**Kick-off: standard-size digital steering servo for radio-controlled cars**

Racers of 1:10 cars want quicker, stronger steering in the servo bay that they already have. We will build a standard-size digital servo for them, 30,000 a year. It sits near the top of its class: cost matters, but after speed and strength.

**Performance on 6 V**
- 0.85 N m at stall, which is a 4.3 kg pull on a 20 mm horn.
- 60 degrees in 0.10 s, unloaded.
- 90 degrees of travel each way from neutral. A runaway command must not break anything.
- Free play at the output of 0.5 degrees or less with the motor held.
- Wheels jammed against a kerb hold it at stall for two seconds at a time.

**What it must fit**
- Car: an opening of 41 x 20.5 mm, centred between four 3 mm screws on a 49 x 10 mm pattern. The output axis lies on the long centre line, 14.5 mm inside one pair of screws.
- Horn: the common 25-tooth spline, 5.9 mm across, with an M3 screw.
- Receiver: J-type plug with three 0.64 mm pins at 2.54 mm pitch; 4.8 to 6 V, 3 A at most; standard 1 to 2 ms pulse.
- Height from underside to spline top: 47 mm at most.
- Mass: 65 g at most, with lead fittings and mounting parts.

**Environment**
Dust, grit and splashes, with no immersion. Landings and crashes shake the chassis hard, and those shocks should not pass straight into the servo.

**Our shop**
We make small geared drives and control parts for hobby vehicles. We cannot hone a bore under 3 mm. Final assembly is by hand at a bench, so parts should not go in the wrong way round, and a customer's servo should open again without special tools.

---

**What the steering asks of the drive**

At 0.85 N m a 20 mm horn pulls with 42.5 N. Sixty degrees in 0.10 s is 100 rpm. The opening is 20.5 mm wide, so I make the case 20.2 mm at its widest. With walls of about 1.37 mm, that leaves a room 17.1 mm wide at its narrow end.

That room takes a 17 x 17 mm motor standing upright. I choose a coreless one: 22,000 rpm, 7 mN m and 2.75 A at stall. An iron-cored rotor loses because the output feels rotor inertia multiplied by the ratio squared, about 43,000 times.

Lead and bridge take some voltage, so I count on 6.8 mN m and 95% of the speed. I estimate the train's efficiency at 0.63. Torque then needs at least 0.85 / (0.0068 x 0.63) = 198:1, and speed allows at most 22,000 x 0.95 / 100 = 209:1. The ratio must lie in that narrow window.

**Four meshes in a 17 mm room**

The last wheel needs coarse teeth. At module 0.5, 32 teeth measure 16.7 mm over the tips, which fills the room and gives 32/12 = 2.67. With three meshes, the other two would need about 8.8:1 each. That is 88 teeth on a 10-tooth pinion, or 26 mm even at module 0.3.

So there are four: 10:50, 11:49, 10:35 and 12:32, together 208:1. That is inside the window, 0.5% below its upper end, so on paper the running speed is just reached and the cold motor's torque has 5% in hand, both on estimates. The modules are 0.3, 0.3, 0.4 and 0.5. The centres come to 9, 9, 9 and 11 mm, so the gears fold back and forth between two axes, 11 and 20 mm from the output.

**A gear that sits over the motor pinion**

The second gear shares its axis with the motor. It cannot move outward, since its 15.1 mm rim is already 1.1 mm from the end of the room. Running it on a longer motor shaft also fails: its pinion is pushed with 64 N, 9.9 mm above the motor's nose, and 64 x 9.9 / 0.331 mm³ is 1,900 MPa in a 1.5 mm shaft.

Instead, a moulded tower bridges the motor pinion and carries a separate pin. The second wheel is a cup that drops over this tower, and a window in the tower lets the first wheel reach the motor pinion.

Both idler pins are hardened steel, 1.99 mm across, held at foot and head. The last mesh bends the centre pin with 113 x 5.15 x 4.55 / 9.7 = 273 N mm, about 350 MPa; the third wheel adds roughly an eighth. The lid end takes about 108 N. A brass bush 4 mm across and 1.6 mm long spreads that to 17 MPa on the plastic, where the bare pin would press with 34.

**Teeth: hard where small, light where large**

- The motor pinion and first wheel are brass.
- The next two pinions and wheels are case-hardened 16MnCr5.
- The third pinion is 42CrMo4, bought quenched and tempered. It is not hardened again, so no quench moves its bore.
- The output gear is 7075-T6 aluminium, hard anodised, about 5 g lighter than in steel.

The aluminium has a price. At stall the last flanks carry 0.85 / 0.008 / cos 20° = 113 N on a 4 mm face. With flank radii of 1.03 and 2.74 mm that is 845 MPa, and the aluminium first yields at about 840. The output gear is therefore the part that wears, and it fails this sum. Before release it must change to steel.

**Free running against free play**

The pins stand in moulded plastic, so the centres vary. I cut one gear of each mesh 0.05 mm thin and its mate 0.01. The 0.06 mm of backlash lets the centres come 0.06 / (2 tan 20°) = 0.08 mm close before the flanks bind. The moulds must be corrected to 0.05 mm on the centres after first samples.

Backlash gives 0.68 degrees at the output, of which the last mesh alone gives 0.06 / 8 rad = 0.43. The idler bores are reamed to 2.02 mm because we cannot hone them, and I estimate that they add another 0.43. Together that is about 1.1 degrees, and the bearings and the bending of the pins add a little more.

Reaching 0.5 would leave at most 0.006 mm of backlash per mesh, and the gears would bind at centres 0.01 mm short. As drawn, the servo has this play and misses the target. To reach it, bored aluminium must carry the pins and the output's bearings in place of moulded plastic, and a supplier must hone the pinions to fit their pins once the wheels are pressed on, since pressing closes the bores. The backlash that this allows has to be worked out; it costs money and part of the mass left under the limit, which is 9 g now and about 4 g with a steel output gear.

**Output shaft and its end stops**

Two 6 x 10 x 3 mm ball bearings stand 8.4 mm apart, one in the lid and one inside the gear on a post of the deck. With the horn load at the spline's top, and each bearing taken at its own worst direction of pull:
- the upper takes 42.5 x 15.8 / 8.4 + 113 x 2.1 / 8.4 = 108 N;
- the lower takes 42.5 x 7.4 / 8.4 + 113 x 6.3 / 8.4 = 122 N.

Their static rating is 218 N. Two bearings side by side in the lid, 3 mm apart, would put 113 x 6.3 / 3 = 237 N on one of them from the gear alone.

A steel pin in the gear meets ledges in the lid at 97 degrees, 7 beyond the commanded range. The potentiometer has 220 degrees between its own stops, so the pin always lands first.

**Reading the angle past the play**

The potentiometer sits under the deck and reads the output gear directly. On an idler it would leave gear play outside the control loop. An acetal block joins the two; it is snug in turning and creeps sideways, so small errors of alignment do not load the shaft.

**Case, seals and mounts**

The three case parts are PA6-GF30, about 14 g by estimate. Aluminium in the same walls would add 14 g and bring the servo to 70 g. Four 2 x 28 mm screws pass from below, reach 5.7 mm into the lid and form their own threads there.

A 0.6 mm cord in a 0.45 mm groove seals each seam, and an O-ring seals the shaft. The case screws lie outside both seams' rings.

A rubber mount slips over each tab. Its sleeves stand between the tabs and four brass eyelets, so at rest screws and chassis touch no case plastic. Beside the case the opening leaves only about 0.15 mm a side, which a hard knock can close. The shock then reaches the case directly, so the sleeves' give in a crash has to be worked out, and the rubber stiffened if it passes 0.15 mm.

**Making 30,000 a year**

The case parts and coupler are injection moulded, which sets the draft on the case's walls. Mounts and cable relief are moulded rubber, eyelets are drawn from strip and the label is die cut. Gears are turned and hobbed from bar. Each compound gear is a wheel pressed onto the turned-down teeth of its pinion, so the teeth key the joint. Pins are cropped, hardened and ground. Motor, potentiometer, bearings, screws, O-rings and plug are bought.

**Lead and board**

One board lies under the motor, and the motor's two tags are soldered into it. On the board, a 10 milliohm resistor in the bridge's return lets the controller measure the motor's current; at stall it takes 0.03 V of the 6. Three looped wires go to the potentiometer, with slack to lift the board. The three-wire lead leaves through a rubber relief in the end wall nearest the output.

**Assembly and service**

1. Sockets and potentiometer go into the middle case.
2. The first gear slides in from the side under the tower; then come both pins and the motor.
3. Output, second and third gears drop on from above and are greased. Seal and lid follow.
4. Relief, board, cover and four screws close the underside.
5. Label, mounts, eyelets and plug come last.

Pegs let motor and potentiometer in one way only, and the cover fits either way round. The bearings' inner rings slide on with 0.008 mm of play, so after four screws the lid, the third gear and the output gear lift off by hand, in that order. The lower ring's post is moulded, though, and can't be trusted with such a fit until it is metal.

**Check against the brief**

- Stall torque: 0.0068 x 208 x 0.63 = 0.89 N m on paper with a cold motor; to be tested, as the efficiency is an estimate.
- Speed: 22,000 x 0.95 / 208 = 100.5 rpm on paper, or 603 degrees/s against 600. The 95% is an estimate. With only half the 3 g rotor at the winding's 7 mm radius, running up from rest adds 0.0015 x 0.007² x 2,190 / 0.0068 = 0.024 s: **missed**, at about 0.12 s. The motor needs a lighter rotor and also more speed, as 603 degrees/s leaves almost no time for run-up, unless the buyer says that run-up doesn't count; to be tested.
- Travel: met, 90 degrees each way.
- Runaway command: not shown yet. The controller turns no further than 90 degrees, and the stops at 97 protect the potentiometer. The car's steering meets its own end sooner, though, and a motor left pushing against that at full current would burn out. So once more than 0.6 A has flowed for two seconds with the output still, the controller holds the motor to 0.6 A. That leaves 16.5 x (0.6 / 2.75)² = 0.79 W, which at an estimated 50 K/W warms the rotor by about 39 K, and the car still steers with a fifth of the torque; that current, and the rest before full power returns, are to be tested. The blow on the servo's stops at full speed has to be worked out for pin and ledges, then tested.
- Free play: **missed**, a little over 1.1 degrees against 0.5.
- Two-second stall: 16.5 W warms the 3 g copper rotor by about 14 K each second, so about 29 K. That adds 11% to the copper's resistance and leaves 0.89 / 1.11 = 0.80 N m: **missed**, against 0.85. The motor needs a winding of lower resistance, held to 2.85 A while cold; to be tested. A longer stall at full current would burn the motor, so the controller then lowers it to 0.6 A.
- Car opening: met, 40.2 x 20.2 mm in 41 x 20.5. The relief stands 5.4 mm out, so that end goes in first, tilted; with a thick chassis plate this is to be tested.
- Screw pattern, output position, spline, horn screw and plug: met, with 49 x 10 mm, 14.5 mm, 25 teeth on 5.9 mm, M3, and three contacts for 0.64 mm pins at 2.54.
- Supply: not shown yet, with 2.75 A for the motor at stall. A reversal at full speed could briefly draw almost twice that, as the motor's own voltage then adds to the supply. The controller therefore ends each pulse of the bridge at 2.85 A, which makes reversals a little slower. With 3% error in the measurement and 0.01 A for the controller itself, that is 2.85 x 1.03 + 0.01 = 2.95 A, within the 3 A; the 3% is a guess, to be worked out from resistor and amplifier, and to be tested. Response to the 1 to 2 ms pulse: to be tested.
- Height: met, 42.6 mm of 47. Mass: met, 56 g of 65.
- Dust, splashes and shock: to be tested, the upper seam's squeeze first.
- Opening without special tools: met for the lid, with a cross-head screwdriver.
- Hand assembly: met for motor, potentiometer, cover and acetal block. With four like corners the block could be pressed in upside down, and the output gear would then not seat. Two diagonally opposite corners of block and pocket are therefore bevelled by 1.2 mm. Upside down, the block's full corners overlap the pocket's bevels by almost 0.4 mm, so it enters only the right way up. The two bearings look alike but are bought with different play, so they must be kept apart.
- Cost: not costed; parts and tools must be priced before release.

The weak spots are the aluminium teeth just over their yield limit, the motor's warm torque and run-up, the free play, and the meshes' dependence on corrected mould centres.

I have yet to put the aluminium seats with honed pinions, the steel output gear and a better motor into the model that follows. They hold up its release.

design.py (build123d, millimetres) builds the pieces and their assembly, and ends with product, the parts list, where each made piece names the folder of its shop programs. Its other words: bodies: what moves as one, the first standing still; joins: how the copies of a body hold; joints: a tree, each at 0 in the pose drawn; stops: copies that meet at the end of a range; couples: gears, screws, belts and cables; cables: drawn only; order: each copy with the way it comes from, and how far; show: about six seconds of the product at work; part_of: the larger machine; yearly: how many are made in a year; spec: the ratings, loads, sizes and flows of such a product; drives: what moves each axis; tools: tool points with their payload. Part 1 of 2:

FILE: design.py
"""Standard-size digital steering servo: coreless motor, four metal spur meshes, 25-tooth output on two ball bearings.

The origin lies on the output axis, at the underside of the case; the lead leaves toward +y.
"""

import math

from build123d import *


# Case
CASE_L, CASE_W, CASE_H, CORNER_R = 40, 20, 36.6, 1.5
END_Y = 10
MID_Y, NOSE_Y = END_Y - CASE_L / 2, END_Y - CASE_L
LOWER_SEAM, UPPER_SEAM, SEAM_EDGE = 3, 23.5, 0.1
WAIST_Z = (LOWER_SEAM + UPPER_SEAM) / 2  # the case has its size here, and its draft runs both ways
DRAFT, LID_DRAFT, COVER_DRAFT = 0.55, 1.5, 4
LEAD_IN, ROOT_R = 0.3, 0.4
SCREW_X, SCREW_Y = 7.8, 17.8  # from the middle of the case
SCREW_D, SCREW_L, SCREW_THREAD, SCREW_HEAD_D, SCREW_HEAD_H = 2, 28, 8, 3.4, 1.1
SCREW_HOLE, PILOT_D, PILOT_DEPTH = 2.15, 1.6, 7

# Lid
SHOULDER_Z, SHOULDER_R, NOSE_Z = 36, 0.9, 32.3
HEEL = [(END_Y, 34), (8.4, 34.3), (6.6, SHOULDER_Z)]  # y, z of the bevel at the cable end
PAD_W, PAD_FOOT_W, PAD_R, PAD_EDGE = 17.2, 17.6, 0.8, 0.25
PLATEAU_Y, PLATEAU_FOOT_Y, PLATEAU_FOOT_Z = (-9.8, 7.2), (-9.9, 9.4), 33.6
PLATFORM_Y, PLATFORM_FOOT_Y = (-23.8, -11.1), (-26.5, -11)
BUMP_R, NOTCH_R = 2.1, 3.2
BOSS_FOOT_D, BOSS_TOP_D, BOSS_H, BOSS_EDGE = 13.8, 11, 1.8, 0.4
BOSS_RING_D, BOSS_RING_H = 9.9, 0.3
LABEL_W, LABEL_L, LABEL_T, LABEL_Y, LABEL_R, LABEL_RECESS = 15.4, 10.2, 0.2, -17.5, 0.5, 0.3
LID_BAY, CEILING, ROOF, ROOF_W = 8.65, 34.9, 35.2, 14.8
CEILING_HEEL, CEILING_NOSE_Z = [(LID_BAY, 32.8), (6, CEILING)], 31
ROOF_Y, ROOF_FOOT_Y = (-23.1, 2), (-25.7, 2.2)
SEAT_BOSS_D, BUSH_BOSS_D, RIB_T = 12.4, 6.4, 1
STOP_X, STOP_Y = 4.9, (-4.5, -1.1)  # the ledges that cradle the stop pin

# Tabs, rubber mounts and eyelets: standard servo bay, 49 x 10 hole pattern
HOLES_ALONG, HOLES_ACROSS, TAB_SLOT = 49, 10, 2.6
TAB_HOLE = 4.7
TAB_W, TAB_T, TAB_Z, TAB_END, TAB_R = 18.6, 2.5, 28.5, 2.8, 0.8
TAB_RIB_W, TAB_RIB_H, TAB_RIB_NOSE = 2, 1, 0.5
MOUNT_W, MOUNT_Y, MOUNT_SKIN, MOUNT_R, MOUNT_EDGE = 20.2, (-3.3, 3.6), 1.2, 0.7, 0.4
EYELET_BORE, EYELET_T, EYELET_L, EYELET_FLANGE, EYELET_BEND, EYELET_GRIP = 3, 0.2, 4.9, 5.2, 0.4, 0.3

# Bottom cover
COVER_EDGE, RECESS_R, RECESS_DEPTH = 1, 2.1, 1.2
DIMPLE_D, DIMPLE_DEPTH, DIMPLE_Y, PIP_D = 3, 0.4, -4.5, 1.2
PANEL_W, PANEL_X, PANEL_Y, PANEL_DEPTH = 2.6, -7, (-11.3, 3.8), 0.2
COVER_FLOOR, LIP_T, LIP_H = 1.2, 0.9, 0.6

# Seals
SPIGOT, LIP, BAY_ROUND = 8.6, 8.7, 7.3  # half widths of the deck's rim and the cover's lip; a bay's corners have its half width less BAY_ROUND as radius
CASE_CORD, GROOVE_W, GROOVE_DEPTH = 0.6, 0.8, 0.45
SHAFT_CORD, GLAND_D, GLAND_H, SHAFT_HOLE = 0.8, 7.3, 1, 6.3

# Middle case
DECK, DECK_T, MIDDLE_BAY, DECK_HAUNCH = UPPER_SEAM, 1.4, 8.55, 0.8
CEILING_Z = DECK - DECK_T
TOWER_D, TOWER_DRAFT, CHAMBER_D, CHAMBER_TOP, WINDOW_SETBACK = 7, 3, 4.4, 25.7, 0.9
POST_BORE, COLLAR_D, COLLAR_Y = 3.3, 6.8, -2.4  # the collar under the lower bearing ends short of the first wheel
RIM_H, RIM_GAP, SILL_H = 1.4, 16.4, 0.8  # the rim that locates the lid, and the sill over which the first wheel goes in
MOTOR_BAR_W, LEDGE_X, LEDGE_Y, LEDGE_T = 4.4, 7.4, (-13, 3), 1.2
POT_BOSS_D, POT_PILOT_DEPTH = 4, 4.5

# One gear of each mesh is cut thin, so that it runs free on moulded centres: the wheel, or the steel pinion where the wheel is aluminium.
PRESSURE_ANGLE, BACKLASH, THIN_BACKLASH = 20, 0.01, 0.05  # off a gear's tooth
MOTOR_PINION, WHEEL_1 = (0.3, 10, 0.4, BACKLASH), (0.3, 50, -0.4, THIN_BACKLASH)
PINION_1, WHEEL_2 = (0.3, 11, 0.4, BACKLASH), (0.3, 49, -0.4, THIN_BACKLASH)
PINION_2, WHEEL_3 = (0.4, 10, 0.4, BACKLASH), (0.4, 35, -0.4, THIN_BACKLASH)
PINION_3, OUTPUT_WHEEL = (0.5, 12, 0.3, THIN_BACKLASH), (0.5, 32, -0.3, BACKLASH)
CENTRE_Y = -PINION_3[0] * (PINION_3[1] + OUTPUT_WHEEL[1]) / 2
FAR_Y = CENTRE_Y - PINION_2[0] * (PINION_2[1] + WHEEL_3[1]) / 2
MOTOR_PINION_L, FACE_1, FACE_2, FACE_3, OUTPUT_FACE = 2, 1, 1.3, 2, 4
STUB_1, STUB_2, STUB_3 = (3.5, 3), (4.1, 3.6), (5.9, 5.2)  # a pinion's teeth as turned down for its wheel, and the wheel's pilot hole
CUP_D, CUP_BORE, CUP_FLOOR = 10, 7.5, 2.2
PRESS, STUB_PRESS, SOCKET_PRESS, RECESS_PRESS = 0.02, 0.02, 0.01, 0.012  # in metal
BUSH_PRESS, SEAT_PRESS, COUPLER_PRESS = 0.03, 0.09, 0.03  # in plastic
END_PLAY, FLOAT, GEAR_GAP, EDGE = 0.05, 0.15, 0.4, 0.1  # FLOAT takes up the tolerance of moulded heights
PIN_BORE, PIN_PLAY, RING_PLAY, PILOT_PLAY = 2, 0.01, 0.008, 0.02
PIN_D = PIN_BORE - PIN_PLAY
PINION_BORE = 2.02  # as reamed, before the wheel's press and, in the first two pinions, the quench close it; too small to hone
SOCKET_L, SOCKET_BORE, SOCKET_DEPTH, SOCKET_VENT = 1.8, PIN_D - SOCKET_PRESS, 1.5, 1.2
BUSH_D, BUSH_L, BUSH_LEAD, BUSH_FLANGE_D, BUSH_FLANGE_T = 4, 1.6, 0.15, 4.6, 0.25
GEAR_1_Z = DECK + BUSH_FLANGE_T
WHEEL_2_Z = GEAR_1_Z + FACE_1 + GEAR_GAP
PINION_3_Z = WHEEL_2_Z + FACE_2 + GEAR_GAP
OUTPUT_Z = PINION_3_Z + END_PLAY
OUTPUT_TOP = OUTPUT_Z + OUTPUT_FACE
GEAR_TOP = OUTPUT_TOP + GEAR_GAP + FACE_3
PINION_2_Z = OUTPUT_TOP - CUP_FLOOR
PINION_1_L, PINION_2_L, PINION_3_L, CUP_H = PINION_3_Z - GEAR_1_Z, GEAR_TOP - PINION_2_Z, GEAR_TOP - PINION_3_Z, OUTPUT_TOP - WHEEL_2_Z
TOWER_TOP = PINION_2_Z - BUSH_FLANGE_T
UPPER_BUSH_Z = GEAR_TOP + FLOAT + BUSH_FLANGE_T
CENTRE_PIN_L, FAR_PIN_L, PIN_POINT = 13.2, 8.2, 0.2

# Output: Futaba 25T spline, M3 horn screw
SPLINE_TEETH, SPLINE_D, SPLINE_ROOT, SPLINE_LAND, SPLINE_L = 25, 5.9, 5.3, 0.16, 4
SPLINE_NOSE_D, SPLINE_NOSE_L = 4.9, 0.8
SPLINE_TOP, HORN_THREAD, HORN_DEPTH, HORN_DRILL, HORN_DRILL_DEPTH, HORN_SINK = 42.6, 3, 6, 2.5, 7.5, 0.15
TRAVEL, OVERTRAVEL = 90, 7  # the controller's limit each way from neutral, and how far beyond it the stops lie
HUB_D, NECK_D, NECK_L, SKIRT_D = 6.8, 5.1, 0.7, 12
# Two MR106, static rating 218 N; at stall on a 20 mm horn the lower takes 120 N and the upper 110 N
BEARING, LOWER_BEARING_Z, UPPER_BEARING_Z = (6, 10, 3), 25.3, UPPER_BUSH_Z  # bore, outside, width
RING_T, RING_RELIEF = 0.55, 0.2  # a bearing ring's section, and the step that keeps a shoulder off the other ring
JOURNAL_D = BEARING[0] - RING_PLAY  # of shaft and post: the inner rings slide on, so that no fitting force crosses the balls
POST_TOP = LOWER_BEARING_Z + BEARING[2] - END_PLAY
STOP_PIN_D, STOP_PIN_L, STOP_PIN_LEAD, STOP_PIN_R, STOP_PIN_DEPTH = 2 + PRESS, 4.4, 0.6, 5.5, 2.2
POCKET_W, POCKET_L, POCKET_R, POCKET_BEVEL, COUPLER_L, COUPLER_H, COUPLER_ROOF = 3.4, 4.8, 0.8, 1.2, 4.4, 2.4, 0.8
COUPLER_Z = LOWER_BEARING_Z + BEARING[2] + RING_RELIEF

# Motor
MOTOR_D, MOTOR_L, MOTOR_Z, MOTOR_SHAFT, MOTOR_SHAFT_L = 17, 17, 21.6, 1.5, 3.5
MOTOR_PILOT_D, MOTOR_PILOT_H, MOTOR_PCD = 5, 0.8, 11
MOTOR_SCREW_D, MOTOR_SCREW_L, MOTOR_SCREW_HEAD, MOTOR_SCREW_HOLE, MOTOR_TAP = 1.6, 4, 3, 1.8, 2.6
SHELL_T, FACE_T, CAP_T, MAGNET_D, MAGNET_L, WINDING_T, AIR_GAP = 0.8, 3, 1.5, 12.8, 9, 0.7, 0.3
COMMUTATOR_D, COMMUTATOR_L = 3, 2.2
TAG_X, TAG_D, TAG_L, TAG_HOLE = 6.7, 0.8, 1.9, 1
PEG_D, PEG_H = 1.2, 0.8  # motor and potentiometer each go in one way only

# Potentiometer
POT_W, POT_L, POT_H, POT_SHAFT, POT_TONGUE, POT_WALL = 9, 11, 4.5, 3, 1.2, 1
POT_PILOT_D, POT_PILOT_H, POT_PEG_Y = 4, 3, 4.3
POT_EAR_SPAN, POT_EAR_W, POT_SCREW_X, POT_SCREW_L = 16.8, 3.6, 6.7, 5
POT_TAG_X, POT_TAG_PITCH, POT_TAG_L = 3.2, 2.5, 2
POT_Z = CEILING_Z - FLOAT
POT_EAR_Z = POT_Z - POT_H + POT_WALL  # the face of the ears that lies on the two bosses

# Board
BOARD_T, BOARD_BAY, BOARD_END, BOARD_NOTCH_W, BOARD_NOTCH_Y, BOARD_R = 0.8, 8.4, 6.7, 5.6, 4.6, 0.6
BOARD_TOP = LOWER_SEAM + LIP_H + BOARD_T
LEAD_PAD_Y, LEAD_PAD_PITCH, LEAD_HOLE = 1, 2.2, 0.9
POT_PAD_X, POT_PAD_Y, POT_PAD_PITCH, POT_HOLE = 6.3, -1.5, 2, 0.6

# Cable relief and lead
WIRE_D, LEAD_Z = 1.4, 4.7
POT_WIRE_D, POT_WIRE_BEND, POT_LOOP_X = 0.8, 2.6, -2
RELIEF_ROOT, RELIEF_FLANGE, RELIEF_TIP, RELIEF_R = (6, 3.4), (7.2, 4.6), (5.8, 3), 1.3
RELIEF_FLANGE_T, RELIEF_SLEEVE_L, RELIEF_BLEND = 1, 4.4, 0.25
RELIEF_NECK, RELIEF_INNER, RELIEF_INNER_T, RELIEF_FOOT = (5.4, 3.4), (6.8, 4.9), 1.8, 1.2
RELIEF_SQUEEZE, WIRE_SQUEEZE, WIRE_WEB = 0.1, 0.15, 0.4
COIL_R = 3.7
COIL_AXIS = [(0, 36), (-17.5, 30), (-33.5, 20.5), (-50, 5.5), (-54, -8.5), (-57.5, -32)]  # x, y after each turn
LEAD_RISE = [(0, 23, 5.4), (-1, 29.5, 7.2)]
LEAD_TAILS = {
    -1: [(-58.5, -22, 3), (-55.7, -24.6, 1.3), (-51, -26.6, 0.8), (-46, -27.3, 1.6), (-42, -25.6, 3), (-38.8, -22.2, 3), (-34.5, -19.3, 2)],
    0: [(-57.3, -21.2, 2.2), (-53.7, -23.6, 0.9), (-48.6, -25.1, 0.8), (-43.5, -25.9, 0.9), (-39.3, -24.8, 1.4), (-35.7, -22.7, 1.7)],
    1: [(-56.8, -19.6, 1.8), (-53, -22.3, 0.8), (-48.3, -23.7, 0.8), (-43, -24.6, 0.7), (-38.5, -25.9, 0.7), (-34, -25, 0.8)],
}

# Plug: Futaba J, for three 0.64 square pins at 2.54
PLUG_L, PLUG_W, PLUG_T, PLUG_PITCH, PLUG_PIN, PLUG_AT, PLUG_TURN = 15.2, 7.8, 2.6, 2.54, 0.64, (-28.7, -19.9), 28
PLUG_WINDOW_X, PLUG_WINDOW_W, LATCH_L, LATCH_W = (6, 10), 2, 2.5, 1.3
PLUG_KEY, PLUG_EAR = (10, 1.2, 0.7), (1.3, 1.5)
CONTACT_W, CONTACT_WALL, CRIMP_X, PLUG_FRONT = 1.6, 0.25, 2.5, 0.8

UP = (Align.CENTER, Align.CENTER, Align.MIN)
DOWN = (Align.CENTER, Align.CENTER, Align.MAX)
FLIP = (0, 180, 0)
SCREWS = [(sx * SCREW_X, MID_Y + sy * SCREW_Y) for sy in (1, -1) for sx in (1, -1)]
MOTOR_SCREWS = [(side * MOTOR_PCD / 2, FAR_Y) for side in (1, -1)]
POT_SCREWS = [(side * POT_SCREW_X, 0) for side in (1, -1)]
MOTOR_PEG = (0, FAR_Y - MOTOR_PCD / 2)
SOCKETS = [(0, CENTRE_Y, DECK), (0, FAR_Y, TOWER_TOP)]
TABS = [Location((0, MID_Y + HOLES_ALONG / 2, TAB_Z)), Location((0, MID_Y - HOLES_ALONG / 2, TAB_Z), 180)]
EYELETS = [(side * HOLES_ACROSS / 2, 0) for side in (1, -1)]
LEAD_PADS = [(k * LEAD_PAD_PITCH, LEAD_PAD_Y) for k in (-1, 0, 1)]  # signal, supply, ground
POT_PADS = [(POT_PAD_X, POT_PAD_Y + k * POT_PAD_PITCH) for k in (-1, 0, 1)]  # reference, wiper, ground
POT_TAGS = [(POT_TAG_X, k * POT_TAG_PITCH) for k in (-1, 0, 1)]
MOTOR_TAGS = [(side * TAG_X, FAR_Y) for side in (1, -1)]
PLUG = Location((*PLUG_AT, PLUG_T / 2), PLUG_TURN)


def lean(height, angle=DRAFT):
    """What a drafted wall gives away over a height."""
    return height * math.tan(math.radians(angle))


def polar(radius, angle):
    return radius * math.cos(angle), radius * math.sin(angle)


def slab(z, width, ends, radius):
    """A rounded rectangle on the centre line, between two values of y."""
    with BuildSketch(Plane.XY.offset(z)) as plan:
        with Locations((0, sum(ends) / 2)):
            RectangleRounded(width, ends[1] - ends[0], radius)
    return plan.sketch


def case_outline(z, inset):
    return slab(z, CASE_W - 2 * inset, (NOSE_Y + inset, END_Y - inset), CORNER_R - inset)


def bay(z, half):
    """The sealed room in plan: half an octagon round the output and half round the motor, inside the case screws."""
    with BuildSketch(Plane.XY.offset(z)) as plan:
        with Locations((0, FAR_Y / 2)):
            Rectangle(2 * half, 2 * half - FAR_Y)
        chamfer(plan.vertices(), half * (2 - math.sqrt(2)))
        fillet(plan.vertices(), half - BAY_ROUND)
    return plan.sketch


def across(y, size, radius):
    """A rounded rectangle square to the lead."""
    with BuildSketch(Plane.XZ.offset(-y)) as section:
        RectangleRounded(*size, radius)
    return section.sketch


def tip_diameter(gear):
    module, teeth, shift, _ = gear
    return module * (teeth + 2 + 2 * shift)


def gear_outline(gear, z=0.0, tip=None, root=None):
    """Involute teeth, the first on +x; tip and root give the diameters of a stub spline with the same flanks."""
    module, teeth, shift, backlash = gear
    pressure, pitch_r = math.radians(PRESSURE_ANGLE), module * teeth / 2
    base_r = pitch_r * math.cos(pressure)
    tip_r = (tip or tip_diameter(gear)) / 2
    root_r = root / 2 if root else pitch_r - module * (1.25 - shift)
    thickness = module * (math.pi / 2 + 2 * shift * math.tan(pressure)) - backlash

    def involute(radius):
        angle = math.acos(min(1, base_r / radius))
        return math.tan(angle) - angle

    def flank(middle, side, radius):
        return polar(radius, middle + side * (thickness / 2 / pitch_r + involute(pitch_r) - involute(radius)))

    foot_r, step = base_r if base_r > root_r + 0.1 else root_r, 2 * math.pi / teeth
    radii = (foot_r, (foot_r + tip_r) / 2, tip_r)
    with BuildSketch(Plane.XY.offset(z)) as plan:
        with BuildLine():
            for middle in (k * step for k in range(teeth)):
                for side in (-1, 1):
                    ThreePointArc(*(flank(middle, side, r) for r in radii))
                    if foot_r > root_r:
                        Line(flank(middle, side, root_r), flank(middle, side, foot_r))
                ThreePointArc(flank(middle, -1, tip_r), polar(tip_r, middle), flank(middle, 1, tip_r))
                ThreePointArc(flank(middle, 1, root_r), polar(root_r, middle + step / 2), flank(middle + step, -1, root_r))
        make_face()
    return plan.sketch


def spline_corners():
    """The 25T serration, corner by corner."""
    step, tip, root = 2 * math.pi / SPLINE_TEETH, SPLINE_LAND / SPLINE_D, SPLINE_LAND / SPLINE_ROOT
    tooth = [(SPLINE_D, -tip), (SPLINE_D, tip), (SPLINE_ROOT, step / 2 - root), (SPLINE_ROOT, step / 2 + root)]
    return [polar(d / 2, k * step + angle) for k in range(SPLINE_TEETH) for d, angle in tooth]


def section(points):
    """Half the section of a round piece, as (diameter, z)."""
    with BuildSketch(Plane.XZ) as half:
        with BuildLine():
            Polyline(*((d / 2, z) for d, z in points), close=True)
        make_face()
    return half.sketch


def seat(diameter, depth, lead_in=LEAD_IN):
    """The room of a blind seat that opens upward at z = 0, with its lead-in."""
    with BuildPart() as room:
        revolve(section([(0, 0), (diameter + lead_in, 0), (diameter, -lead_in), (diameter, -depth), (0, -depth)]), Axis.Z)
    return room.part


def tab():
    """One mounting tab with its rib, about the middle of its two holes."""
    wall = (CASE_L - HOLES_ALONG) / 2 - lean(TAB_T, LID_DRAFT)
    with BuildPart() as part:
        with BuildSketch() as plan:
            with Locations((0, TAB_END)):
                Rectangle(TAB_W, TAB_END - wall + TAB_R, align=(Align.CENTER, Align.MAX))
            fillet(plan.vertices().group_by(Axis.Y)[-1], TAB_R)
            with Locations(*EYELETS):
                Circle(TAB_HOLE / 2, mode=Mode.SUBTRACT)
                Rectangle(TAB_SLOT, 2 * TAB_END, align=(Align.CENTER, Align.MIN), mode=Mode.SUBTRACT)
        extrude(amount=TAB_T)
        with BuildSketch(Plane.YZ):
            Polygon((wall - TAB_R, TAB_T), (0, TAB_T), (-TAB_RIB_NOSE, TAB_T + TAB_RIB_NOSE), (wall, TAB_T + TAB_RIB_H), (wall - TAB_R, TAB_T + TAB_RIB_H), align=None)
        extrude(amount=TAB_RIB_W / 2, both=True)
    return part.part


def lid_skin():
    """The top case's outside: shoulders, plateau, label platform, boss and tabs."""
    with BuildPart() as plateau:
        loft([slab(PLATEAU_FOOT_Z, PAD_FOOT_W, PLATEAU_FOOT_Y, PAD_R), slab(CASE_H, PAD_W, PLATEAU_Y, PAD_R)])
        with Locations((0, CENTRE_Y, CASE_H)):
            Cylinder(NOTCH_R, CASE_H - CEILING, align=DOWN, mode=Mode.SUBTRACT)
        fillet(plateau.edges().group_by(Axis.Z)[-1], PAD_EDGE)
    with BuildPart() as platform:
        loft([slab(NOSE_Z, PAD_FOOT_W, PLATFORM_FOOT_Y, PAD_R), slab(CASE_H, PAD_W, PLATFORM_Y, PAD_R)])
        with Locations((0, CENTRE_Y, CASE_H)):
            Cylinder(BUMP_R, CASE_H - CEILING, align=DOWN)
        fillet(platform.edges().group_by(Axis.Z)[-1], PAD_EDGE)
    with BuildPart() as boss:
        Cone(BOSS_FOOT_D / 2, BOSS_TOP_D / 2, BOSS_H - BOSS_RING_H, align=UP)
        fillet(boss.edges().group_by(Axis.Z)[-1], BOSS_EDGE)
        Cylinder(BOSS_RING_D / 2, BOSS_H, align=UP)
    with BuildPart() as skin:
        parting = case_outline(TAB_Z, lean(UPPER_SEAM - WAIST_Z) - lean(TAB_Z - UPPER_SEAM))
        extrude(parting, CASE_H - TAB_Z, taper=LID_DRAFT)
        with BuildSketch(Plane.YZ):
            Polygon((NOSE_Y - 1, 0), (END_Y + 1, 0), *HEEL, (CENTRE_Y, SHOULDER_Z), (NOSE_Y, NOSE_Z), align=None)
        extrude(amount=CASE_W, both=True, mode=Mode.INTERSECT)
        tops = skin.faces().filter_by(lambda face: face.normal_at().Z > 0.5)
        fillet([edge for face in tops for edge in face.edges() if sum(edge in other.edges() for other in tops) == 1], SHOULDER_R)
        extrude(parting, UPPER_SEAM - TAB_Z, taper=DRAFT)
        add([plateau.part, platform.part])
        with Locations((0, 0, CASE_H)):
            add(boss.part)
        recess = slab(CASE_H, LABEL_W + LABEL_RECESS, (LABEL_Y - (LABEL_L + LABEL_RECESS) / 2, LABEL_Y + (LABEL_L + LABEL_RECESS) / 2), LABEL_R)
        extrude(recess, -LABEL_RECESS, mode=Mode.SUBTRACT)
        with Locations(*TABS):
            add(tab())
    return skin.part


def gear_room():
    """The hollow of the top case, less the bosses, ribs and stop ledges that hang into it."""
    with BuildPart() as room:
        with BuildSketch(Plane.YZ):
            Polygon((NOSE_Y, 0), (END_Y, 0), *CEILING_HEEL, (CENTRE_Y, CEILING), (NOSE_Y, CEILING_NOSE_Z), align=None)
        extrude(amount=CASE_W, both=True)
        loft([slab(CEILING_NOSE_Z, ROOF_W + PAD_FOOT_W - PAD_W, ROOF_FOOT_Y, PAD_R), slab(ROOF, ROOF_W, ROOF_Y, PAD_R)])
        extrude(bay(UPPER_SEAM, LID_BAY), CASE_H - UPPER_SEAM, taper=DRAFT, mode=Mode.INTERSECT)
        with BuildSketch(Plane.XY.offset(UPPER_BEARING_Z)):
            Circle(SEAT_BOSS_D / 2)
        extrude(amount=CASE_H - UPPER_BEARING_Z, mode=Mode.SUBTRACT)
        with BuildSketch(Plane.XY.offset(UPPER_BUSH_Z)):
            Rectangle(RIB_T, -FAR_Y, align=(Align.CENTER, Align.MAX))
            with Locations((0, CENTRE_Y), (0, FAR_Y)):
                Circle(BUSH_BOSS_D / 2)
                Rectangle(CASE_W, RIB_T)
        extrude(amount=CASE_H - UPPER_BUSH_Z, mode=Mode.SUBTRACT)
        ledge_z = OUTPUT_TOP + GEAR_GAP
        with BuildSketch(Plane.XY.offset(ledge_z)):
            with Locations(*((side * (STOP_X + CASE_W / 4), sum(STOP_Y) / 2) for side in (1, -1))):
                Rectangle(CASE_W / 2, STOP_Y[1] - STOP_Y[0])
        extrude(amount=CASE_H - ledge_z, taper=-DRAFT, mode=Mode.SUBTRACT)
        with Locations(*((*polar(STOP_PIN_R, math.radians(90 + side * (TRAVEL + OVERTRAVEL))), ledge_z) for side in (1, -1))):
            Cylinder((STOP_PIN_D + END_PLAY) / 2, UPPER_BEARING_Z - EDGE - ledge_z, align=UP)
    return room.part


def make_top_case():
    outside, seat_top = BEARING[1] - SEAT_PRESS, UPPER_BEARING_Z + BEARING[2]
    with BuildPart() as part:
        add(lid_skin())
        add(gear_room(), mode=Mode.SUBTRACT)
        extrude(bay(UPPER_SEAM, SPIGOT + GROOVE_W), GROOVE_DEPTH, mode=Mode.SUBTRACT)
        # Bearing seat, seal gland and shaft hole
        revolve(section([
            (0, UPPER_BEARING_Z), (outside + LEAD_IN, UPPER_BEARING_Z), (outside, UPPER_BEARING_Z + LEAD_IN), (outside, seat_top),
            (outside - 2 * RING_T, seat_top), (GLAND_D, seat_top + RING_RELIEF), (GLAND_D, seat_top + GLAND_H),
            (SHAFT_HOLE, seat_top + GLAND_H), (SHAFT_HOLE, CASE_H + BOSS_H), (0, CASE_H + BOSS_H)]), Axis.Z, mode=Mode.SUBTRACT)
        with Locations(*(Location((0, y, UPPER_BUSH_Z), FLIP) for y in (CENTRE_Y, FAR_Y))):
            add(seat(BUSH_D - BUSH_PRESS, BUSH_L + END_PLAY, BUSH_LEAD), mode=Mode.SUBTRACT)
        with Locations(*(Location((x, y, UPPER_SEAM), FLIP) for x, y in SCREWS)):
            add(seat(PILOT_D, PILOT_DEPTH, SCREW_D - PILOT_D), mode=Mode.SUBTRACT)
    return part.part


def pinion_chamber():
    """The room for the motor's pinion inside the tower, open toward the first wheel."""
    with BuildPart() as room:
        with BuildSketch(Plane.XY.offset(MOTOR_Z)):
            with Locations((0, FAR_Y)):
                RegularPolygon(TOWER_D / 2 + EDGE, 8, major_radius=False, rotation=22.5)
                with Locations((0, WINDOW_SETBACK)):
                    Rectangle(CASE_W, TOWER_D, align=(Align.CENTER, Align.MAX), mode=Mode.SUBTRACT)
                Circle(CHAMBER_D / 2)
        extrude(amount=CHAMBER_TOP - MOTOR_Z, taper=DRAFT)
    return room.part


def motor_room():
    """The hollow of the middle case, less motor seat, potentiometer bosses and board ledges."""
    with BuildPart() as room:
        extrude(bay(CEILING_Z, MIDDLE_BAY), LOWER_SEAM - CEILING_Z, taper=-DRAFT)
        fillet(room.edges().group_by(Axis.Z)[-1], DECK_HAUNCH)
        with BuildSketch(Plane.XY.offset(CEILING_Z)):
            with Locations((0, FAR_Y)):
                Rectangle(CASE_W, MOTOR_BAR_W)
                Rectangle(2 * PEG_D, CASE_W)
                Circle(TOWER_D / 2 + RIB_T)
            with Locations((0, CENTRE_Y)):
                Circle(BUSH_BOSS_D / 2)
        extrude(amount=MOTOR_Z - CEILING_Z, mode=Mode.SUBTRACT)
        with Locations((*MOTOR_PEG, MOTOR_Z)):
            Cone((PEG_D - LEAD_IN) / 2, PEG_D / 2, PEG_H, align=DOWN, mode=Mode.SUBTRACT)
        with BuildSketch(Plane.XY.offset(CEILING_Z)):
            with Locations(*((side * (LEDGE_X + CASE_W / 4), y) for side in (1, -1) for y in LEDGE_Y)):
                Rectangle(CASE_W / 2, LEDGE_T)
        extrude(amount=BOARD_TOP + FLOAT - CEILING_Z, taper=DRAFT, mode=Mode.SUBTRACT)
        with BuildSketch(Plane.XY.offset(POT_EAR_Z)):
            with Locations(*((side * (POT_SCREW_X + POT_BOSS_D / 2), 0) for side in (1, -1))):
                SlotCenterToCenter(POT_BOSS_D, POT_BOSS_D)
        extrude(amount=CEILING_Z - POT_EAR_Z, taper=-DRAFT, mode=Mode.SUBTRACT)
    return room.part


def post_bore():
    """The seat of the potentiometer's pilot, and above it the way for its shaft."""
    pilot, step = POT_PILOT_D + PILOT_PLAY, CEILING_Z + POT_PILOT_H
    with BuildPart() as room:
        revolve(section([
            (0, CEILING_Z), (pilot + LEAD_IN, CEILING_Z), (pilot, CEILING_Z + LEAD_IN), (pilot, step),
            (POST_BORE + 2 * lean(POST_TOP - step), step + LEAD_IN), (POST_BORE, POST_TOP), (0, POST_TOP)]), Axis.Z)
    return room.part


def relief_notch():
    """The notch in the end wall that takes the cable relief's neck."""
    with BuildPart() as room:
        with BuildSketch(Plane.XZ.offset(-LEDGE_X)):
            with Locations((0, LEAD_Z + RELIEF_NECK[1] / 2)):
                RectangleRounded(RELIEF_NECK[0], 2 * RELIEF_NECK[1], RELIEF_R, align=(Align.CENTER, Align.MAX))
        extrude(amount=LEDGE_X - END_Y - LEAD_IN)
    return room.part


def deck_rim():
    """The rim that locates the lid and backs its seal; beside the first wheel it is a lower, thinner sill."""
    with BuildPart() as part:
        extrude(bay(DECK, SPIGOT), RIM_H)
        chamfer(part.edges().group_by(Axis.Z)[-1], LEAD_IN)
        extrude(bay(DECK, SPIGOT - RIB_T), RIM_H, mode=Mode.SUBTRACT)
        with Locations((0, CENTRE_Y, DECK + SILL_H)):
            Box(CASE_W, RIM_GAP, RIM_H, align=UP, mode=Mode.SUBTRACT)
        with Locations((0, CENTRE_Y, DECK)):
            Cylinder(tip_diameter(WHEEL_1) / 2 + LEAD_IN, RIM_H, align=UP, mode=Mode.SUBTRACT)
    return part.part


def bearing_post():
    """The lower bearing's post, with a collar under its inner ring and three ribs to the rim."""
    reach = SPIGOT - RIB_T + EDGE
    with BuildPart() as part:
        with BuildSketch(Plane.XY.offset(DECK)):
            Circle(COLLAR_D / 2)
            with Locations((0, COLLAR_Y)):
                Rectangle(COLLAR_D, COLLAR_D, align=(Align.CENTER, Align.MAX), mode=Mode.SUBTRACT)
        extrude(amount=LOWER_BEARING_Z - DECK)
        with BuildSketch(Plane.XY.offset(DECK)):
            Rectangle(2 * reach, RIB_T)
            Rectangle(RIB_T, reach, align=(Align.CENTER, Align.MIN))
        extrude(amount=RIM_H)
        revolve(section([(0, DECK), (JOURNAL_D, DECK), (JOURNAL_D, POST_TOP - LEAD_IN), (JOURNAL_D - LEAD_IN, POST_TOP), (0, POST_TOP)]), Axis.Z)
    return part.part


def make_middle_case():
    with BuildPart() as part:
        extrude(case_outline(LOWER_SEAM, lean(LOWER_SEAM - WAIST_Z)), UPPER_SEAM - LOWER_SEAM, taper=DRAFT)
        chamfer(part.edges().group_by(Axis.Z)[-1], SEAM_EDGE)
        add([deck_rim(), bearing_post()])
        add(motor_room(), mode=Mode.SUBTRACT)
        # Seats for the potentiometer's pilot, peg and two screws
        add(post_bore(), mode=Mode.SUBTRACT)
        with Locations(Location((0, POT_PEG_Y, CEILING_Z), FLIP)):
            add(seat(PEG_D + PILOT_PLAY, PEG_H), mode=Mode.SUBTRACT)
        with Locations(*(Location((x, y, POT_EAR_Z), FLIP) for x, y in POT_SCREWS)):
            add(seat(PILOT_D, POT_PILOT_DEPTH, SCREW_D - PILOT_D), mode=Mode.SUBTRACT)
        # Tower over the motor's pinion, which carries the far pin, and the motor's pilot seat
        with Locations((0, FAR_Y, DECK)):
            Cone(TOWER_D / 2, TOWER_D / 2 - lean(TOWER_TOP - DECK, TOWER_DRAFT), TOWER_TOP - DECK, align=UP)
        add(pinion_chamber(), mode=Mode.SUBTRACT)
        with Locations(Location((0, FAR_Y, MOTOR_Z), FLIP)):
            add(seat(MOTOR_PILOT_D + PILOT_PLAY, MOTOR_PILOT_H + EDGE), mode=Mode.SUBTRACT)
        with Locations(*SOCKETS):
            add(seat(BUSH_D - BUSH_PRESS, DECK - MOTOR_Z, BUSH_LEAD), mode=Mode.SUBTRACT)
        with Locations(*((x, y, DECK) for x, y in MOTOR_SCREWS)):
            CounterSinkHole(MOTOR_SCREW_HOLE / 2, MOTOR_SCREW_HEAD / 2 + EDGE, DECK - MOTOR_Z + EDGE, 90)
        # Screw holes, narrowest half way down
        half = WAIST_Z - LOWER_SEAM
        with Locations(*(Location((x, y, WAIST_Z), turn) for x, y in SCREWS for turn in ((0, 0, 0), FLIP))):
            Cone(SCREW_HOLE / 2, SCREW_HOLE / 2 + lean(half), half, align=UP, mode=Mode.SUBTRACT)
        add(relief_notch(), mode=Mode.SUBTRACT)
    return part.part


def make_bottom_cover():
    with BuildPart() as part:
        extrude(case_outline(LOWER_SEAM, lean(LOWER_SEAM - WAIST_Z)), -LOWER_SEAM, taper=COVER_DRAFT)
        fillet(part.edges().group_by(Axis.Z)[0], COVER_EDGE)
        chamfer(part.edges().group_by(Axis.Z)[-1], SEAM_EDGE)
        # Seal groove and locating lip, on which the board lies
        extrude(bay(LOWER_SEAM, LIP + GROOVE_W), -GROOVE_DEPTH, mode=Mode.SUBTRACT)
        extrude(bay(LOWER_SEAM - GROOVE_DEPTH, LIP), GROOVE_DEPTH + LIP_H)
        chamfer(part.edges().group_by(Axis.Z)[-1], LEAD_IN, LEAD_IN / 2)
        extrude(bay(LOWER_SEAM + LIP_H, LIP - LIP_T), COVER_FLOOR - LOWER_SEAM - LIP_H, taper=DRAFT, mode=Mode.SUBTRACT)
        fillet(part.edges().filter_by_position(Axis.Z, COVER_FLOOR - EDGE / 2, COVER_FLOOR + EDGE / 2), ROOT_R)
        # The lip has a gap for the cable relief at each end, so that the cover fits either way round
        with Locations((0, MID_Y, LOWER_SEAM)):
            Box(RELIEF_INNER[0] + 2 * EDGE, CASE_L, LIP_H, align=UP, mode=Mode.SUBTRACT)
        # Corner recesses for the screw heads
        with BuildSketch():
            with Locations((0, MID_Y)):
                with GridLocations(2 * (SCREW_X + RECESS_R), 2 * (SCREW_Y + RECESS_R), 2, 2):
                    RectangleRounded(4 * RECESS_R, 4 * RECESS_R, RECESS_R)
        extrude(amount=RECESS_DEPTH, mode=Mode.SUBTRACT)
        with Locations(*SCREWS):
            Hole(SCREW_HOLE / 2)
        # Sunk panel along one edge
        with Locations((PANEL_X, sum(PANEL_Y) / 2)):
            Box(PANEL_W, PANEL_Y[1] - PANEL_Y[0], PANEL_DEPTH, align=UP, mode=Mode.SUBTRACT)
        # Dimple with its pip, backed by a dome of the same depth
        with Locations((0, DIMPLE_Y, COVER_FLOOR)):
            Cone(DIMPLE_D / 2 + COVER_FLOOR, DIMPLE_D / 2, DIMPLE_DEPTH, align=UP)
        with Locations((0, DIMPLE_Y, 0)):
            Cone(DIMPLE_D / 2, DIMPLE_D / 2 - DIMPLE_DEPTH, DIMPLE_DEPTH, align=UP, mode=Mode.SUBTRACT)
            Cylinder(PIP_D / 2, DIMPLE_DEPTH, align=UP)
    return part.part


def make_label():
    with BuildPart() as part:
        with BuildSketch():
            RectangleRounded(LABEL_W, LABEL_L, LABEL_R)
        extrude(amount=LABEL_T)
    return part.part


def make_rubber_mount():
    with BuildPart() as part:
        extrude(slab(-MOUNT_SKIN, MOUNT_W, MOUNT_Y, MOUNT_R), TAB_T + 2 * MOUNT_SKIN)
        fillet(part.edges().group_by(Axis.Z)[0] + part.edges().group_by(Axis.Z)[-1], MOUNT_EDGE)
        add(tab(), mode=Mode.SUBTRACT)  # leaves a sleeve in each hole of the tab
        with Locations(*EYELETS):
            Hole((EYELET_BORE + 2 * EYELET_T - EYELET_GRIP) / 2)
        fillet([hole.edge() for hole in part.faces().sort_by(Axis.Z)[0].inner_wires()], EYELET_BEND)
    return part.part


def eyelet_face(offset):
    """Flange, bend and barrel of an eyelet, offset outward from its inside."""
    wall = EYELET_BORE / 2 + offset
    with BuildLine() as face:
        FilletPolyline((EYELET_FLANGE / 2, offset), (wall, offset), (wall, EYELET_L), radius=EYELET_BEND + EYELET_T - offset)
    return face.line.edges()


def make_eyelet():
    with BuildPart() as part:
        with BuildSketch(Plane.XZ):
            with BuildLine():
                add([*eyelet_face(0), *eyelet_face(EYELET_T)])
                Line((EYELET_FLANGE / 2, 0), (EYELET_FLANGE / 2, EYELET_T))
                Line((EYELET_BORE / 2, EYELET_L), (EYELET_BORE / 2 + EYELET_T, EYELET_L))
            make_face()
        revolve(axis=Axis.Z)
    return part.part


RELIEF_INSIDE, RELIEF_OUTSIDE = MIDDLE_BAY + lean(CEILING_Z - LEAD_Z), END_Y - lean(LEAD_Z - WAIST_Z)
RELIEF_START, RELIEF_END = RELIEF_INSIDE - RELIEF_INNER_T, RELIEF_OUTSIDE + RELIEF_FLANGE_T + RELIEF_SLEEVE_L


def wire_way(length):
    """The passage that grips and seals the three wires and the webs between them, from the relief's inner face outward."""
    with BuildPart() as way:
        with BuildSketch(Plane.XZ.offset(-RELIEF_START)):
            Rectangle(2 * WIRE_D, WIRE_WEB)
            with GridLocations(WIRE_D, 0, 3, 1):
                Circle(WIRE_D / 2 - WIRE_SQUEEZE)
        extrude(amount=-length)
    return way.part


def make_cable_relief():
    sleeve, (neck_w, neck_h) = RELIEF_OUTSIDE + RELIEF_FLANGE_T, RELIEF_NECK
    with BuildPart() as part:
        extrude(across(RELIEF_OUTSIDE, RELIEF_FLANGE, RELIEF_R), -RELIEF_FLANGE_T)
        loft([across(sleeve, RELIEF_ROOT, RELIEF_R), across(RELIEF_END, RELIEF_TIP, RELIEF_R)])
        fillet([edge for face in part.faces().filter_by(Plane.XZ).sort_by(Axis.Y)[1:] for edge in face.edges()], RELIEF_BLEND)
        # Neck, squeezed in its notch, and inner flange; both are flat below, where the cover's seal presses
        for y, length, width, height in ((RELIEF_OUTSIDE, RELIEF_OUTSIDE - RELIEF_INSIDE, neck_w + 2 * RELIEF_SQUEEZE, neck_h + 2 * RELIEF_SQUEEZE),
                                         (RELIEF_INSIDE, RELIEF_INNER_T, *RELIEF_INNER)):
            with BuildSketch(Plane.XZ.offset(-y)) as arch:
                with Locations((0, -neck_h / 2)):
                    Rectangle(width, height, align=(Align.CENTER, Align.MIN))
                fillet(arch.vertices().group_by(Axis.Y)[-1], RELIEF_R)
            extrude(amount=length)
        # Foot that hooks behind the cover's wall
        with BuildSketch(Plane.XY.offset(-neck_h / 2)):
            with Locations((0, RELIEF_START)):
                Rectangle(neck_w, LIP - LIP_T - RELIEF_START, align=(Align.CENTER, Align.MIN))
        extrude(amount=-RELIEF_FOOT, taper=COVER_DRAFT)
        add(wire_way(RELIEF_END - RELIEF_START), mode=Mode.SUBTRACT)
    return part.part


def pinion_blank(gear, length, stub=None, stub_length=0.0):
    """A pinion's outside as (diameter, z), from the top down; its upper end is turned down to enter the wheel."""
    tip = tip_diameter(gear)
    if not stub:
        return [(tip - 2 * EDGE, length), (tip, length - EDGE), (tip, 0)]
    spigot, shoulder = stub[0] + STUB_PRESS, length - stub_length
    return [(spigot - 2 * EDGE, length), (spigot, length - LEAD_IN), (spigot, shoulder), (tip, shoulder), (tip, 0)]

def pinion(gear, length, bore, stub=None, stub_length=0.0):
    """Teeth over the whole length; those of the spigot key the wheel."""
    turned, outside = pinion_blank(gear, length, stub, stub_length)[:3 if stub else 2], tip_diameter(gear) + 1
    with BuildPart() as part:
        extrude(gear_outline(gear), length)
        revolve(section([*turned, (outside, turned[-1][1]), (outside, length)]), Axis.Z, mode=Mode.SUBTRACT)
        revolve(section([(0, 0), (bore + 2 * EDGE, 0), (bore, EDGE), (bore, length - EDGE), (bore + 2 * EDGE, length), (0, length)]), Axis.Z, mode=Mode.SUBTRACT)
    return part.part


def wheel(gear, face, mate, stub):
    """A flat wheel, broached for the stub teeth of its pinion."""
    with BuildPart() as part:
        extrude(gear_outline(gear), face)
        extrude(gear_outline(mate, 0, *stub), face, mode=Mode.SUBTRACT)
    return part.part


def make_motor_pinion():
    """Pressed on until the flat ram meets the shaft's end, while an anvil backs the shaft through the motor's cap."""
    return pinion(MOTOR_PINION, MOTOR_PINION_L, MOTOR_SHAFT - PRESS)


def make_first_wheel():
    return wheel(WHEEL_1, FACE_1, PINION_1, STUB_1)


def make_first_pinion():
    return pinion(PINION_1, PINION_1_L, PINION_BORE, STUB_1, FACE_1)


def make_second_wheel():
    """A cup that clears the tower, with the teeth on its rim."""
    with BuildPart() as part:
        extrude(gear_outline(WHEEL_2), FACE_2)
        Cylinder(CUP_D / 2, CUP_H, align=UP)
        chamfer(part.edges().group_by(Axis.Z)[-1], LEAD_IN)
        Cylinder(CUP_BORE / 2, CUP_H - CUP_FLOOR, align=UP, mode=Mode.SUBTRACT)
        extrude(gear_outline(PINION_2, 0, *STUB_2), CUP_H, mode=Mode.SUBTRACT)
    return part.part


def make_second_pinion():
    return pinion(PINION_2, PINION_2_L, PINION_BORE, STUB_2, CUP_FLOOR)


def make_third_wheel():
    return wheel(WHEEL_3, FACE_3, PINION_3, STUB_3)


def make_third_pinion():
    """Cut from steel that is sold quenched and tempered, so that no quench moves its bore."""
    return pinion(PINION_3, PINION_3_L, PINION_BORE, STUB_3, FACE_3)


OUTPUT_L, SKIRT_Z, POCKET_Z = SPLINE_TOP - OUTPUT_Z, LOWER_BEARING_Z - OUTPUT_Z, COUPLER_Z - OUTPUT_Z
NECK_Z, JOURNAL_Z, RECESS_D = OUTPUT_L - SPLINE_L - NECK_L, UPPER_BEARING_Z - FLOAT - OUTPUT_Z, BEARING[1] - RECESS_PRESS
# Hub and bearing journal, and the skirt with its recess for the lower bearing, as (diameter, z)
OUTPUT_SHAFT = [(JOURNAL_D - 2 * EDGE, NECK_Z), (JOURNAL_D, NECK_Z - LEAD_IN), (JOURNAL_D, JOURNAL_Z), (HUB_D, JOURNAL_Z), (HUB_D, OUTPUT_FACE)]
OUTPUT_SKIRT = [(SKIRT_D - 2 * EDGE, SKIRT_Z), (SKIRT_D, SKIRT_Z + EDGE), (SKIRT_D, 0)]
OUTPUT_RECESS = [(RECESS_D + LEAD_IN, SKIRT_Z), (RECESS_D, SKIRT_Z + LEAD_IN), (RECESS_D, POCKET_Z - RING_RELIEF),
                 (RECESS_D - 2 * RING_T, POCKET_Z - RING_RELIEF), (RECESS_D - 2 * RING_T, POCKET_Z)]


def coupler_outline(z, width, length):
    """The coupler or its pocket in plan; two opposite corners are bevelled, so that the coupler enters only the right way up."""
    with BuildSketch(Plane.XY.offset(z)) as plan:
        Rectangle(width, length)
        chamfer(plan.vertices().filter_by(lambda corner: corner.X * corner.Y > 0), POCKET_BEVEL)
        fillet(plan.vertices(), POCKET_R)
    return plan.sketch


def make_output_gear():
    """Its sizes hold after hard anodising."""
    top, nose = OUTPUT_L, (SPLINE_D - SPLINE_NOSE_D) / SPLINE_NOSE_L
    with BuildPart() as part:
        with BuildSketch(Plane.XY.offset(top)):
            Polygon(*spline_corners(), align=None)
        extrude(amount=-SPLINE_L)
        revolve(section([(0, 0), (SPLINE_NOSE_D + nose * top, 0), (SPLINE_NOSE_D, top), (0, top)]), Axis.Z, mode=Mode.INTERSECT)
        # Shaft, with the neck into which the spline runs out, wheel and skirt
        revolve(section([(0, NECK_Z + NECK_L), (NECK_D, NECK_Z + NECK_L), (NECK_D, NECK_Z), *OUTPUT_SHAFT, (0, OUTPUT_FACE)]), Axis.Z)
        extrude(gear_outline(OUTPUT_WHEEL), OUTPUT_FACE)
        revolve(section([(0, SKIRT_Z), *OUTPUT_SKIRT, (0, 0)]), Axis.Z)
        # Recess for the lower bearing, pocket for the coupler, and a blind hole on whose floor the stop pin stands
        revolve(section([(0, SKIRT_Z), *OUTPUT_RECESS, (0, POCKET_Z)]), Axis.Z, mode=Mode.SUBTRACT)
        extrude(coupler_outline(POCKET_Z, POCKET_W, POCKET_L), COUPLER_H, mode=Mode.SUBTRACT)
        with Locations((0, STOP_PIN_R, OUTPUT_FACE)):
            CounterSinkHole((STOP_PIN_D - PRESS) / 2, (STOP_PIN_D - PRESS) / 2 + EDGE, STOP_PIN_DEPTH, 90)
        # M3 for the horn screw
        revolve(section([
            (0, top), (HORN_THREAD + 2 * HORN_SINK, top), (HORN_THREAD, top - HORN_SINK), (HORN_THREAD, top - HORN_DEPTH), (HORN_DRILL, top - HORN_DEPTH),
            (HORN_DRILL, top - HORN_DRILL_DEPTH), (0, top - HORN_DRILL_DEPTH - lean(HORN_DRILL / 2, 20))]), Axis.Z, mode=Mode.SUBTRACT)
    return part.part


def make_coupler():
    """An Oldham block: snug across the gear's pocket and across the potentiometer's tongue, and free to creep along each."""
    cheek, depth = (POT_TONGUE - COUPLER_PRESS) / 2, COUPLER_H - COUPLER_ROOF
    with BuildPart() as part:
        extrude(coupler_outline(0, POCKET_W + COUPLER_PRESS, COUPLER_L), COUPLER_H)
        chamfer(part.edges().group_by(Axis.Z)[-1], LEAD_IN, LEAD_IN / 2)
        with BuildSketch(Plane.YZ):
            Polygon((0, 0), (cheek + LEAD_IN, 0), (cheek, LEAD_IN), (cheek, depth), (0, depth), align=None)
            mirror(about=Plane.YZ)
        extrude(amount=POCKET_W, both=True, mode=Mode.SUBTRACT)
    return part.part


def bush_outside(length):
    return [(BUSH_D - BUSH_LEAD, -length), (BUSH_D, BUSH_LEAD - length), (BUSH_D, 0), (BUSH_FLANGE_D, 0), (BUSH_FLANGE_D, BUSH_FLANGE_T)]


def flanged_bush(length, bore, *below):
    """Knurled where it enters the case; its flange is the thrust face of the gear beside it."""
    with BuildPart() as part:
        revolve(section([*bush_outside(length), (bore + 2 * EDGE, BUSH_FLANGE_T), (bore, BUSH_FLANGE_T - EDGE), *below]), Axis.Z)
    return part.part


def make_pin_bush():
    """In the lid; it slides over the head of a gear pin."""
    return flanged_bush(BUSH_L, PIN_BORE, (PIN_BORE, -BUSH_L))


def make_pin_socket():
    """In the deck; the foot of a gear pin is pressed into it, down to a shoulder."""
    return flanged_bush(SOCKET_L, SOCKET_BORE, (SOCKET_BORE, -SOCKET_DEPTH), (SOCKET_VENT, -SOCKET_DEPTH), (SOCKET_VENT, -SOCKET_L))


def pin(diameter, length, lead=PIN_POINT):
    tip = diameter - 2 * PIN_POINT
    with BuildPart() as part:
        revolve(section([(0, 0), (tip, 0), (diameter, lead), (diameter, length - lead), (tip, length), (0, length)]), Axis.Z)
    return part.part


def make_centre_pin():
    return pin(PIN_D, CENTRE_PIN_L)


def make_far_pin():
    return pin(PIN_D, FAR_PIN_L)


def make_board():
    """The bare board, parts side up; it is fitted with that side toward the cover."""
    with BuildPart() as part:
        with BuildSketch() as plan:
            add(bay(0, BOARD_BAY))
            with Locations((0, BOARD_END)):
                Rectangle(CASE_W, END_Y, align=(Align.CENTER, Align.MIN), mode=Mode.SUBTRACT)
            with Locations((0, BOARD_NOTCH_Y)):
                RectangleRounded(BOARD_NOTCH_W, END_Y, BOARD_R, align=(Align.CENTER, Align.MIN), mode=Mode.SUBTRACT)
            for pads, hole in ((LEAD_PADS, LEAD_HOLE), (POT_PADS, POT_HOLE), (MOTOR_TAGS, TAG_HOLE)):
                with Locations(*((-x, y) for x, y in pads)):
                    Circle(hole / 2, mode=Mode.SUBTRACT)
        extrude(amount=BOARD_T)
    return part.part


def make_stop_pin():
    return pin(STOP_PIN_D, STOP_PIN_L, STOP_PIN_LEAD)


def inner_ring(bore, outside, width):
    with BuildPart() as part:
        Cylinder(bore / 2 + RING_T, width, align=UP)
        Hole(bore / 2)
        chamfer(part.edges().filter_by(GeomType.CIRCLE).group_by(SortBy.RADIUS)[0], EDGE)
    return part.part


def outer_ring(bore, outside, width):
    """The outer ring with balls and shields as one"""
    shield, land = bore + 2 * RING_T + END_PLAY, outside - 2 * RING_T
    with BuildPart() as part:
        revolve(section([(outside, 0), (outside, width), (land, width), (land, width - EDGE), (shield, width - EDGE), (shield, EDGE), (land, EDGE), (land, 0)]), Axis.Z)
        chamfer(part.edges().filter_by(GeomType.CIRCLE).group_by(SortBy.RADIUS)[-1], EDGE)
    return part.part


def make_motor_stator():
    """Steel shell, face with a locating hole, inner magnet on its bearing tube, and brush cap with two tags."""
    inside, bore, magnet_end = MOTOR_D - 2 * SHELL_T, MOTOR_SHAFT + END_PLAY, -FACE_T - MAGNET_L
    with BuildPart() as part:
        revolve(section([
            (bore, MOTOR_PILOT_H), (MOTOR_PILOT_D, MOTOR_PILOT_H), (MOTOR_PILOT_D, 0), (MOTOR_D - 2 * SHELL_T, 0), (MOTOR_D, -SHELL_T), (MOTOR_D, -MOTOR_L),
            (bore, -MOTOR_L), (bore, CAP_T - MOTOR_L), (inside, CAP_T - MOTOR_L), (inside, -FACE_T), (MAGNET_D, -FACE_T), (MAGNET_D, magnet_end), (bore, magnet_end)]), Axis.Z)
        with Locations(*((x, 0) for x, _ in MOTOR_SCREWS)):
            Hole(MOTOR_SCREW_D / 2, MOTOR_TAP)
        with Locations((0, MOTOR_PEG[1] - FAR_Y)):
            Hole((PEG_D + LEAD_IN) / 2, PEG_H + LEAD_IN)
        with Locations(*((x, 0, -MOTOR_L) for x, _ in MOTOR_TAGS)):
            Cylinder(TAG_D / 2, TAG_L, align=DOWN)
        with Locations(*((side * ((COMMUTATOR_D + MOTOR_PILOT_D) / 2 + END_PLAY), 0, CAP_T - MOTOR_L) for side in (1, -1))):
            Box(MOTOR_PILOT_D, RIB_T, CAP_T, align=UP)  # brushes
    return part.part


def make_motor_rotor():
    """Shaft, commutator, hub and the self-supporting cup winding."""
    cup, hub, foot = MAGNET_D + 2 * AIR_GAP, -FACE_T - MAGNET_L - AIR_GAP, CAP_T - MOTOR_L + END_PLAY
    rim = cup + 2 * WINDING_T
    with BuildPart() as part:
        revolve(section([
            (0, MOTOR_SHAFT_L), (MOTOR_SHAFT - LEAD_IN, MOTOR_SHAFT_L), (MOTOR_SHAFT, MOTOR_SHAFT_L - LEAD_IN), (MOTOR_SHAFT, hub), (cup, hub),
            (cup, -FACE_T - AIR_GAP), (rim, -FACE_T - AIR_GAP), (rim, foot + COMMUTATOR_L), (COMMUTATOR_D, foot + COMMUTATOR_L), (COMMUTATOR_D, foot),
            (MOTOR_SHAFT, foot), (MOTOR_SHAFT, LEAD_IN - MOTOR_L), (0, LEAD_IN - MOTOR_L)]), Axis.Z)
    return part.part


def make_potentiometer_body():
    """Pilot bush and locating peg in front; two screw ears and three tags behind."""
    with BuildPart() as part:
        with BuildSketch():
            RectangleRounded(POT_W, POT_L, POT_WALL)
        extrude(amount=-POT_H)
        for y, diameter, height in ((0, POT_PILOT_D, POT_PILOT_H), (POT_PEG_Y, PEG_D, PEG_H)):
            with Locations((0, y)):
                Cylinder(diameter / 2, height, align=UP)
            chamfer(part.edges(Select.LAST).group_by(Axis.Z)[-1], 2 * EDGE)
        with BuildSketch(Plane.XY.offset(-POT_H)):
            SlotOverall(POT_EAR_SPAN, POT_EAR_W)
            with Locations(*POT_SCREWS):
                Circle(SCREW_HOLE / 2, mode=Mode.SUBTRACT)
        extrude(amount=POT_WALL)
        with Locations((0, 0, -POT_WALL)):
            Cylinder(POT_W / 2 - POT_WALL, POT_H - 2 * POT_WALL, align=DOWN, mode=Mode.SUBTRACT)
            Cylinder((POT_SHAFT + END_PLAY) / 2, POT_WALL + POT_PILOT_H, align=UP, mode=Mode.SUBTRACT)
        with Locations(*((x, y, -POT_H) for x, y in POT_TAGS)):
            Box(LEAD_IN, POT_WALL, POT_TAG_L, align=DOWN)
    return part.part


def make_potentiometer_shaft():
    """Wiper disc, shaft and tongue."""
    shoulder = COUPLER_Z - GEAR_GAP - POT_Z
    with BuildPart() as part:
        with BuildSketch(Plane.XY.offset(shoulder)):
            Circle(POT_SHAFT / 2)
            Rectangle(POT_SHAFT, POT_TONGUE, mode=Mode.INTERSECT)
        extrude(amount=GEAR_GAP + COUPLER_H - COUPLER_ROOF - FLOAT)
        chamfer(part.edges().group_by(Axis.Z)[-1].filter_by(Axis.X), 2 * EDGE)
        with Locations((0, 0, shoulder)):
            Cylinder(POT_SHAFT / 2, shoulder + POT_H / 2, align=DOWN)
        with Locations((0, 0, -POT_H / 2)):
            Cylinder(POT_W / 2 - POT_WALL - GEAR_GAP, POT_H - 2 * POT_WALL - END_PLAY)
    return part.part


def cross_recess(z, span):
    with BuildPart() as recess:
        for turn in (0, 90):
            with BuildSketch(Plane.XZ.rotated((0, 0, turn))):
                Polygon((-span / 2, z), (-span / 8, z - 0.4 * span), (span / 8, z - 0.4 * span), (span / 2, z), align=None)
            extrude(amount=span / 9, both=True)
    return recess.part


def pan_screw(length):
    """A thread-forming screw for plastics with a cross-recessed pan head."""
    with BuildPart() as part:
        Cylinder(SCREW_HEAD_D / 2, SCREW_HEAD_H, align=UP)
        fillet(part.edges().group_by(Axis.Z)[-1], 0.7 * SCREW_HEAD_H)
        Cylinder(SCREW_D / 2, length, align=DOWN)
        chamfer(part.edges().group_by(Axis.Z)[0], LEAD_IN)
        add(cross_recess(SCREW_HEAD_H, 0.7 * SCREW_HEAD_D), mode=Mode.SUBTRACT)
    return part.part


def make_case_screw():
    return pan_screw(SCREW_L)


def make_potentiometer_screw():
    return pan_screw(POT_SCREW_L)


def make_motor_screw():
    """ISO 7046 M1.6."""
    with BuildPart() as part:
        revolve(section([
            (0, 0), (MOTOR_SCREW_HEAD, 0), (MOTOR_SCREW_HEAD, -EDGE), (MOTOR_SCREW_D, (MOTOR_SCREW_D - MOTOR_SCREW_HEAD) / 2 - EDGE),
            (MOTOR_SCREW_D, -MOTOR_SCREW_L), (0, -MOTOR_SCREW_L)]), Axis.Z)
        add(cross_recess(0, MOTOR_SCREW_D), mode=Mode.SUBTRACT)
    return part.part
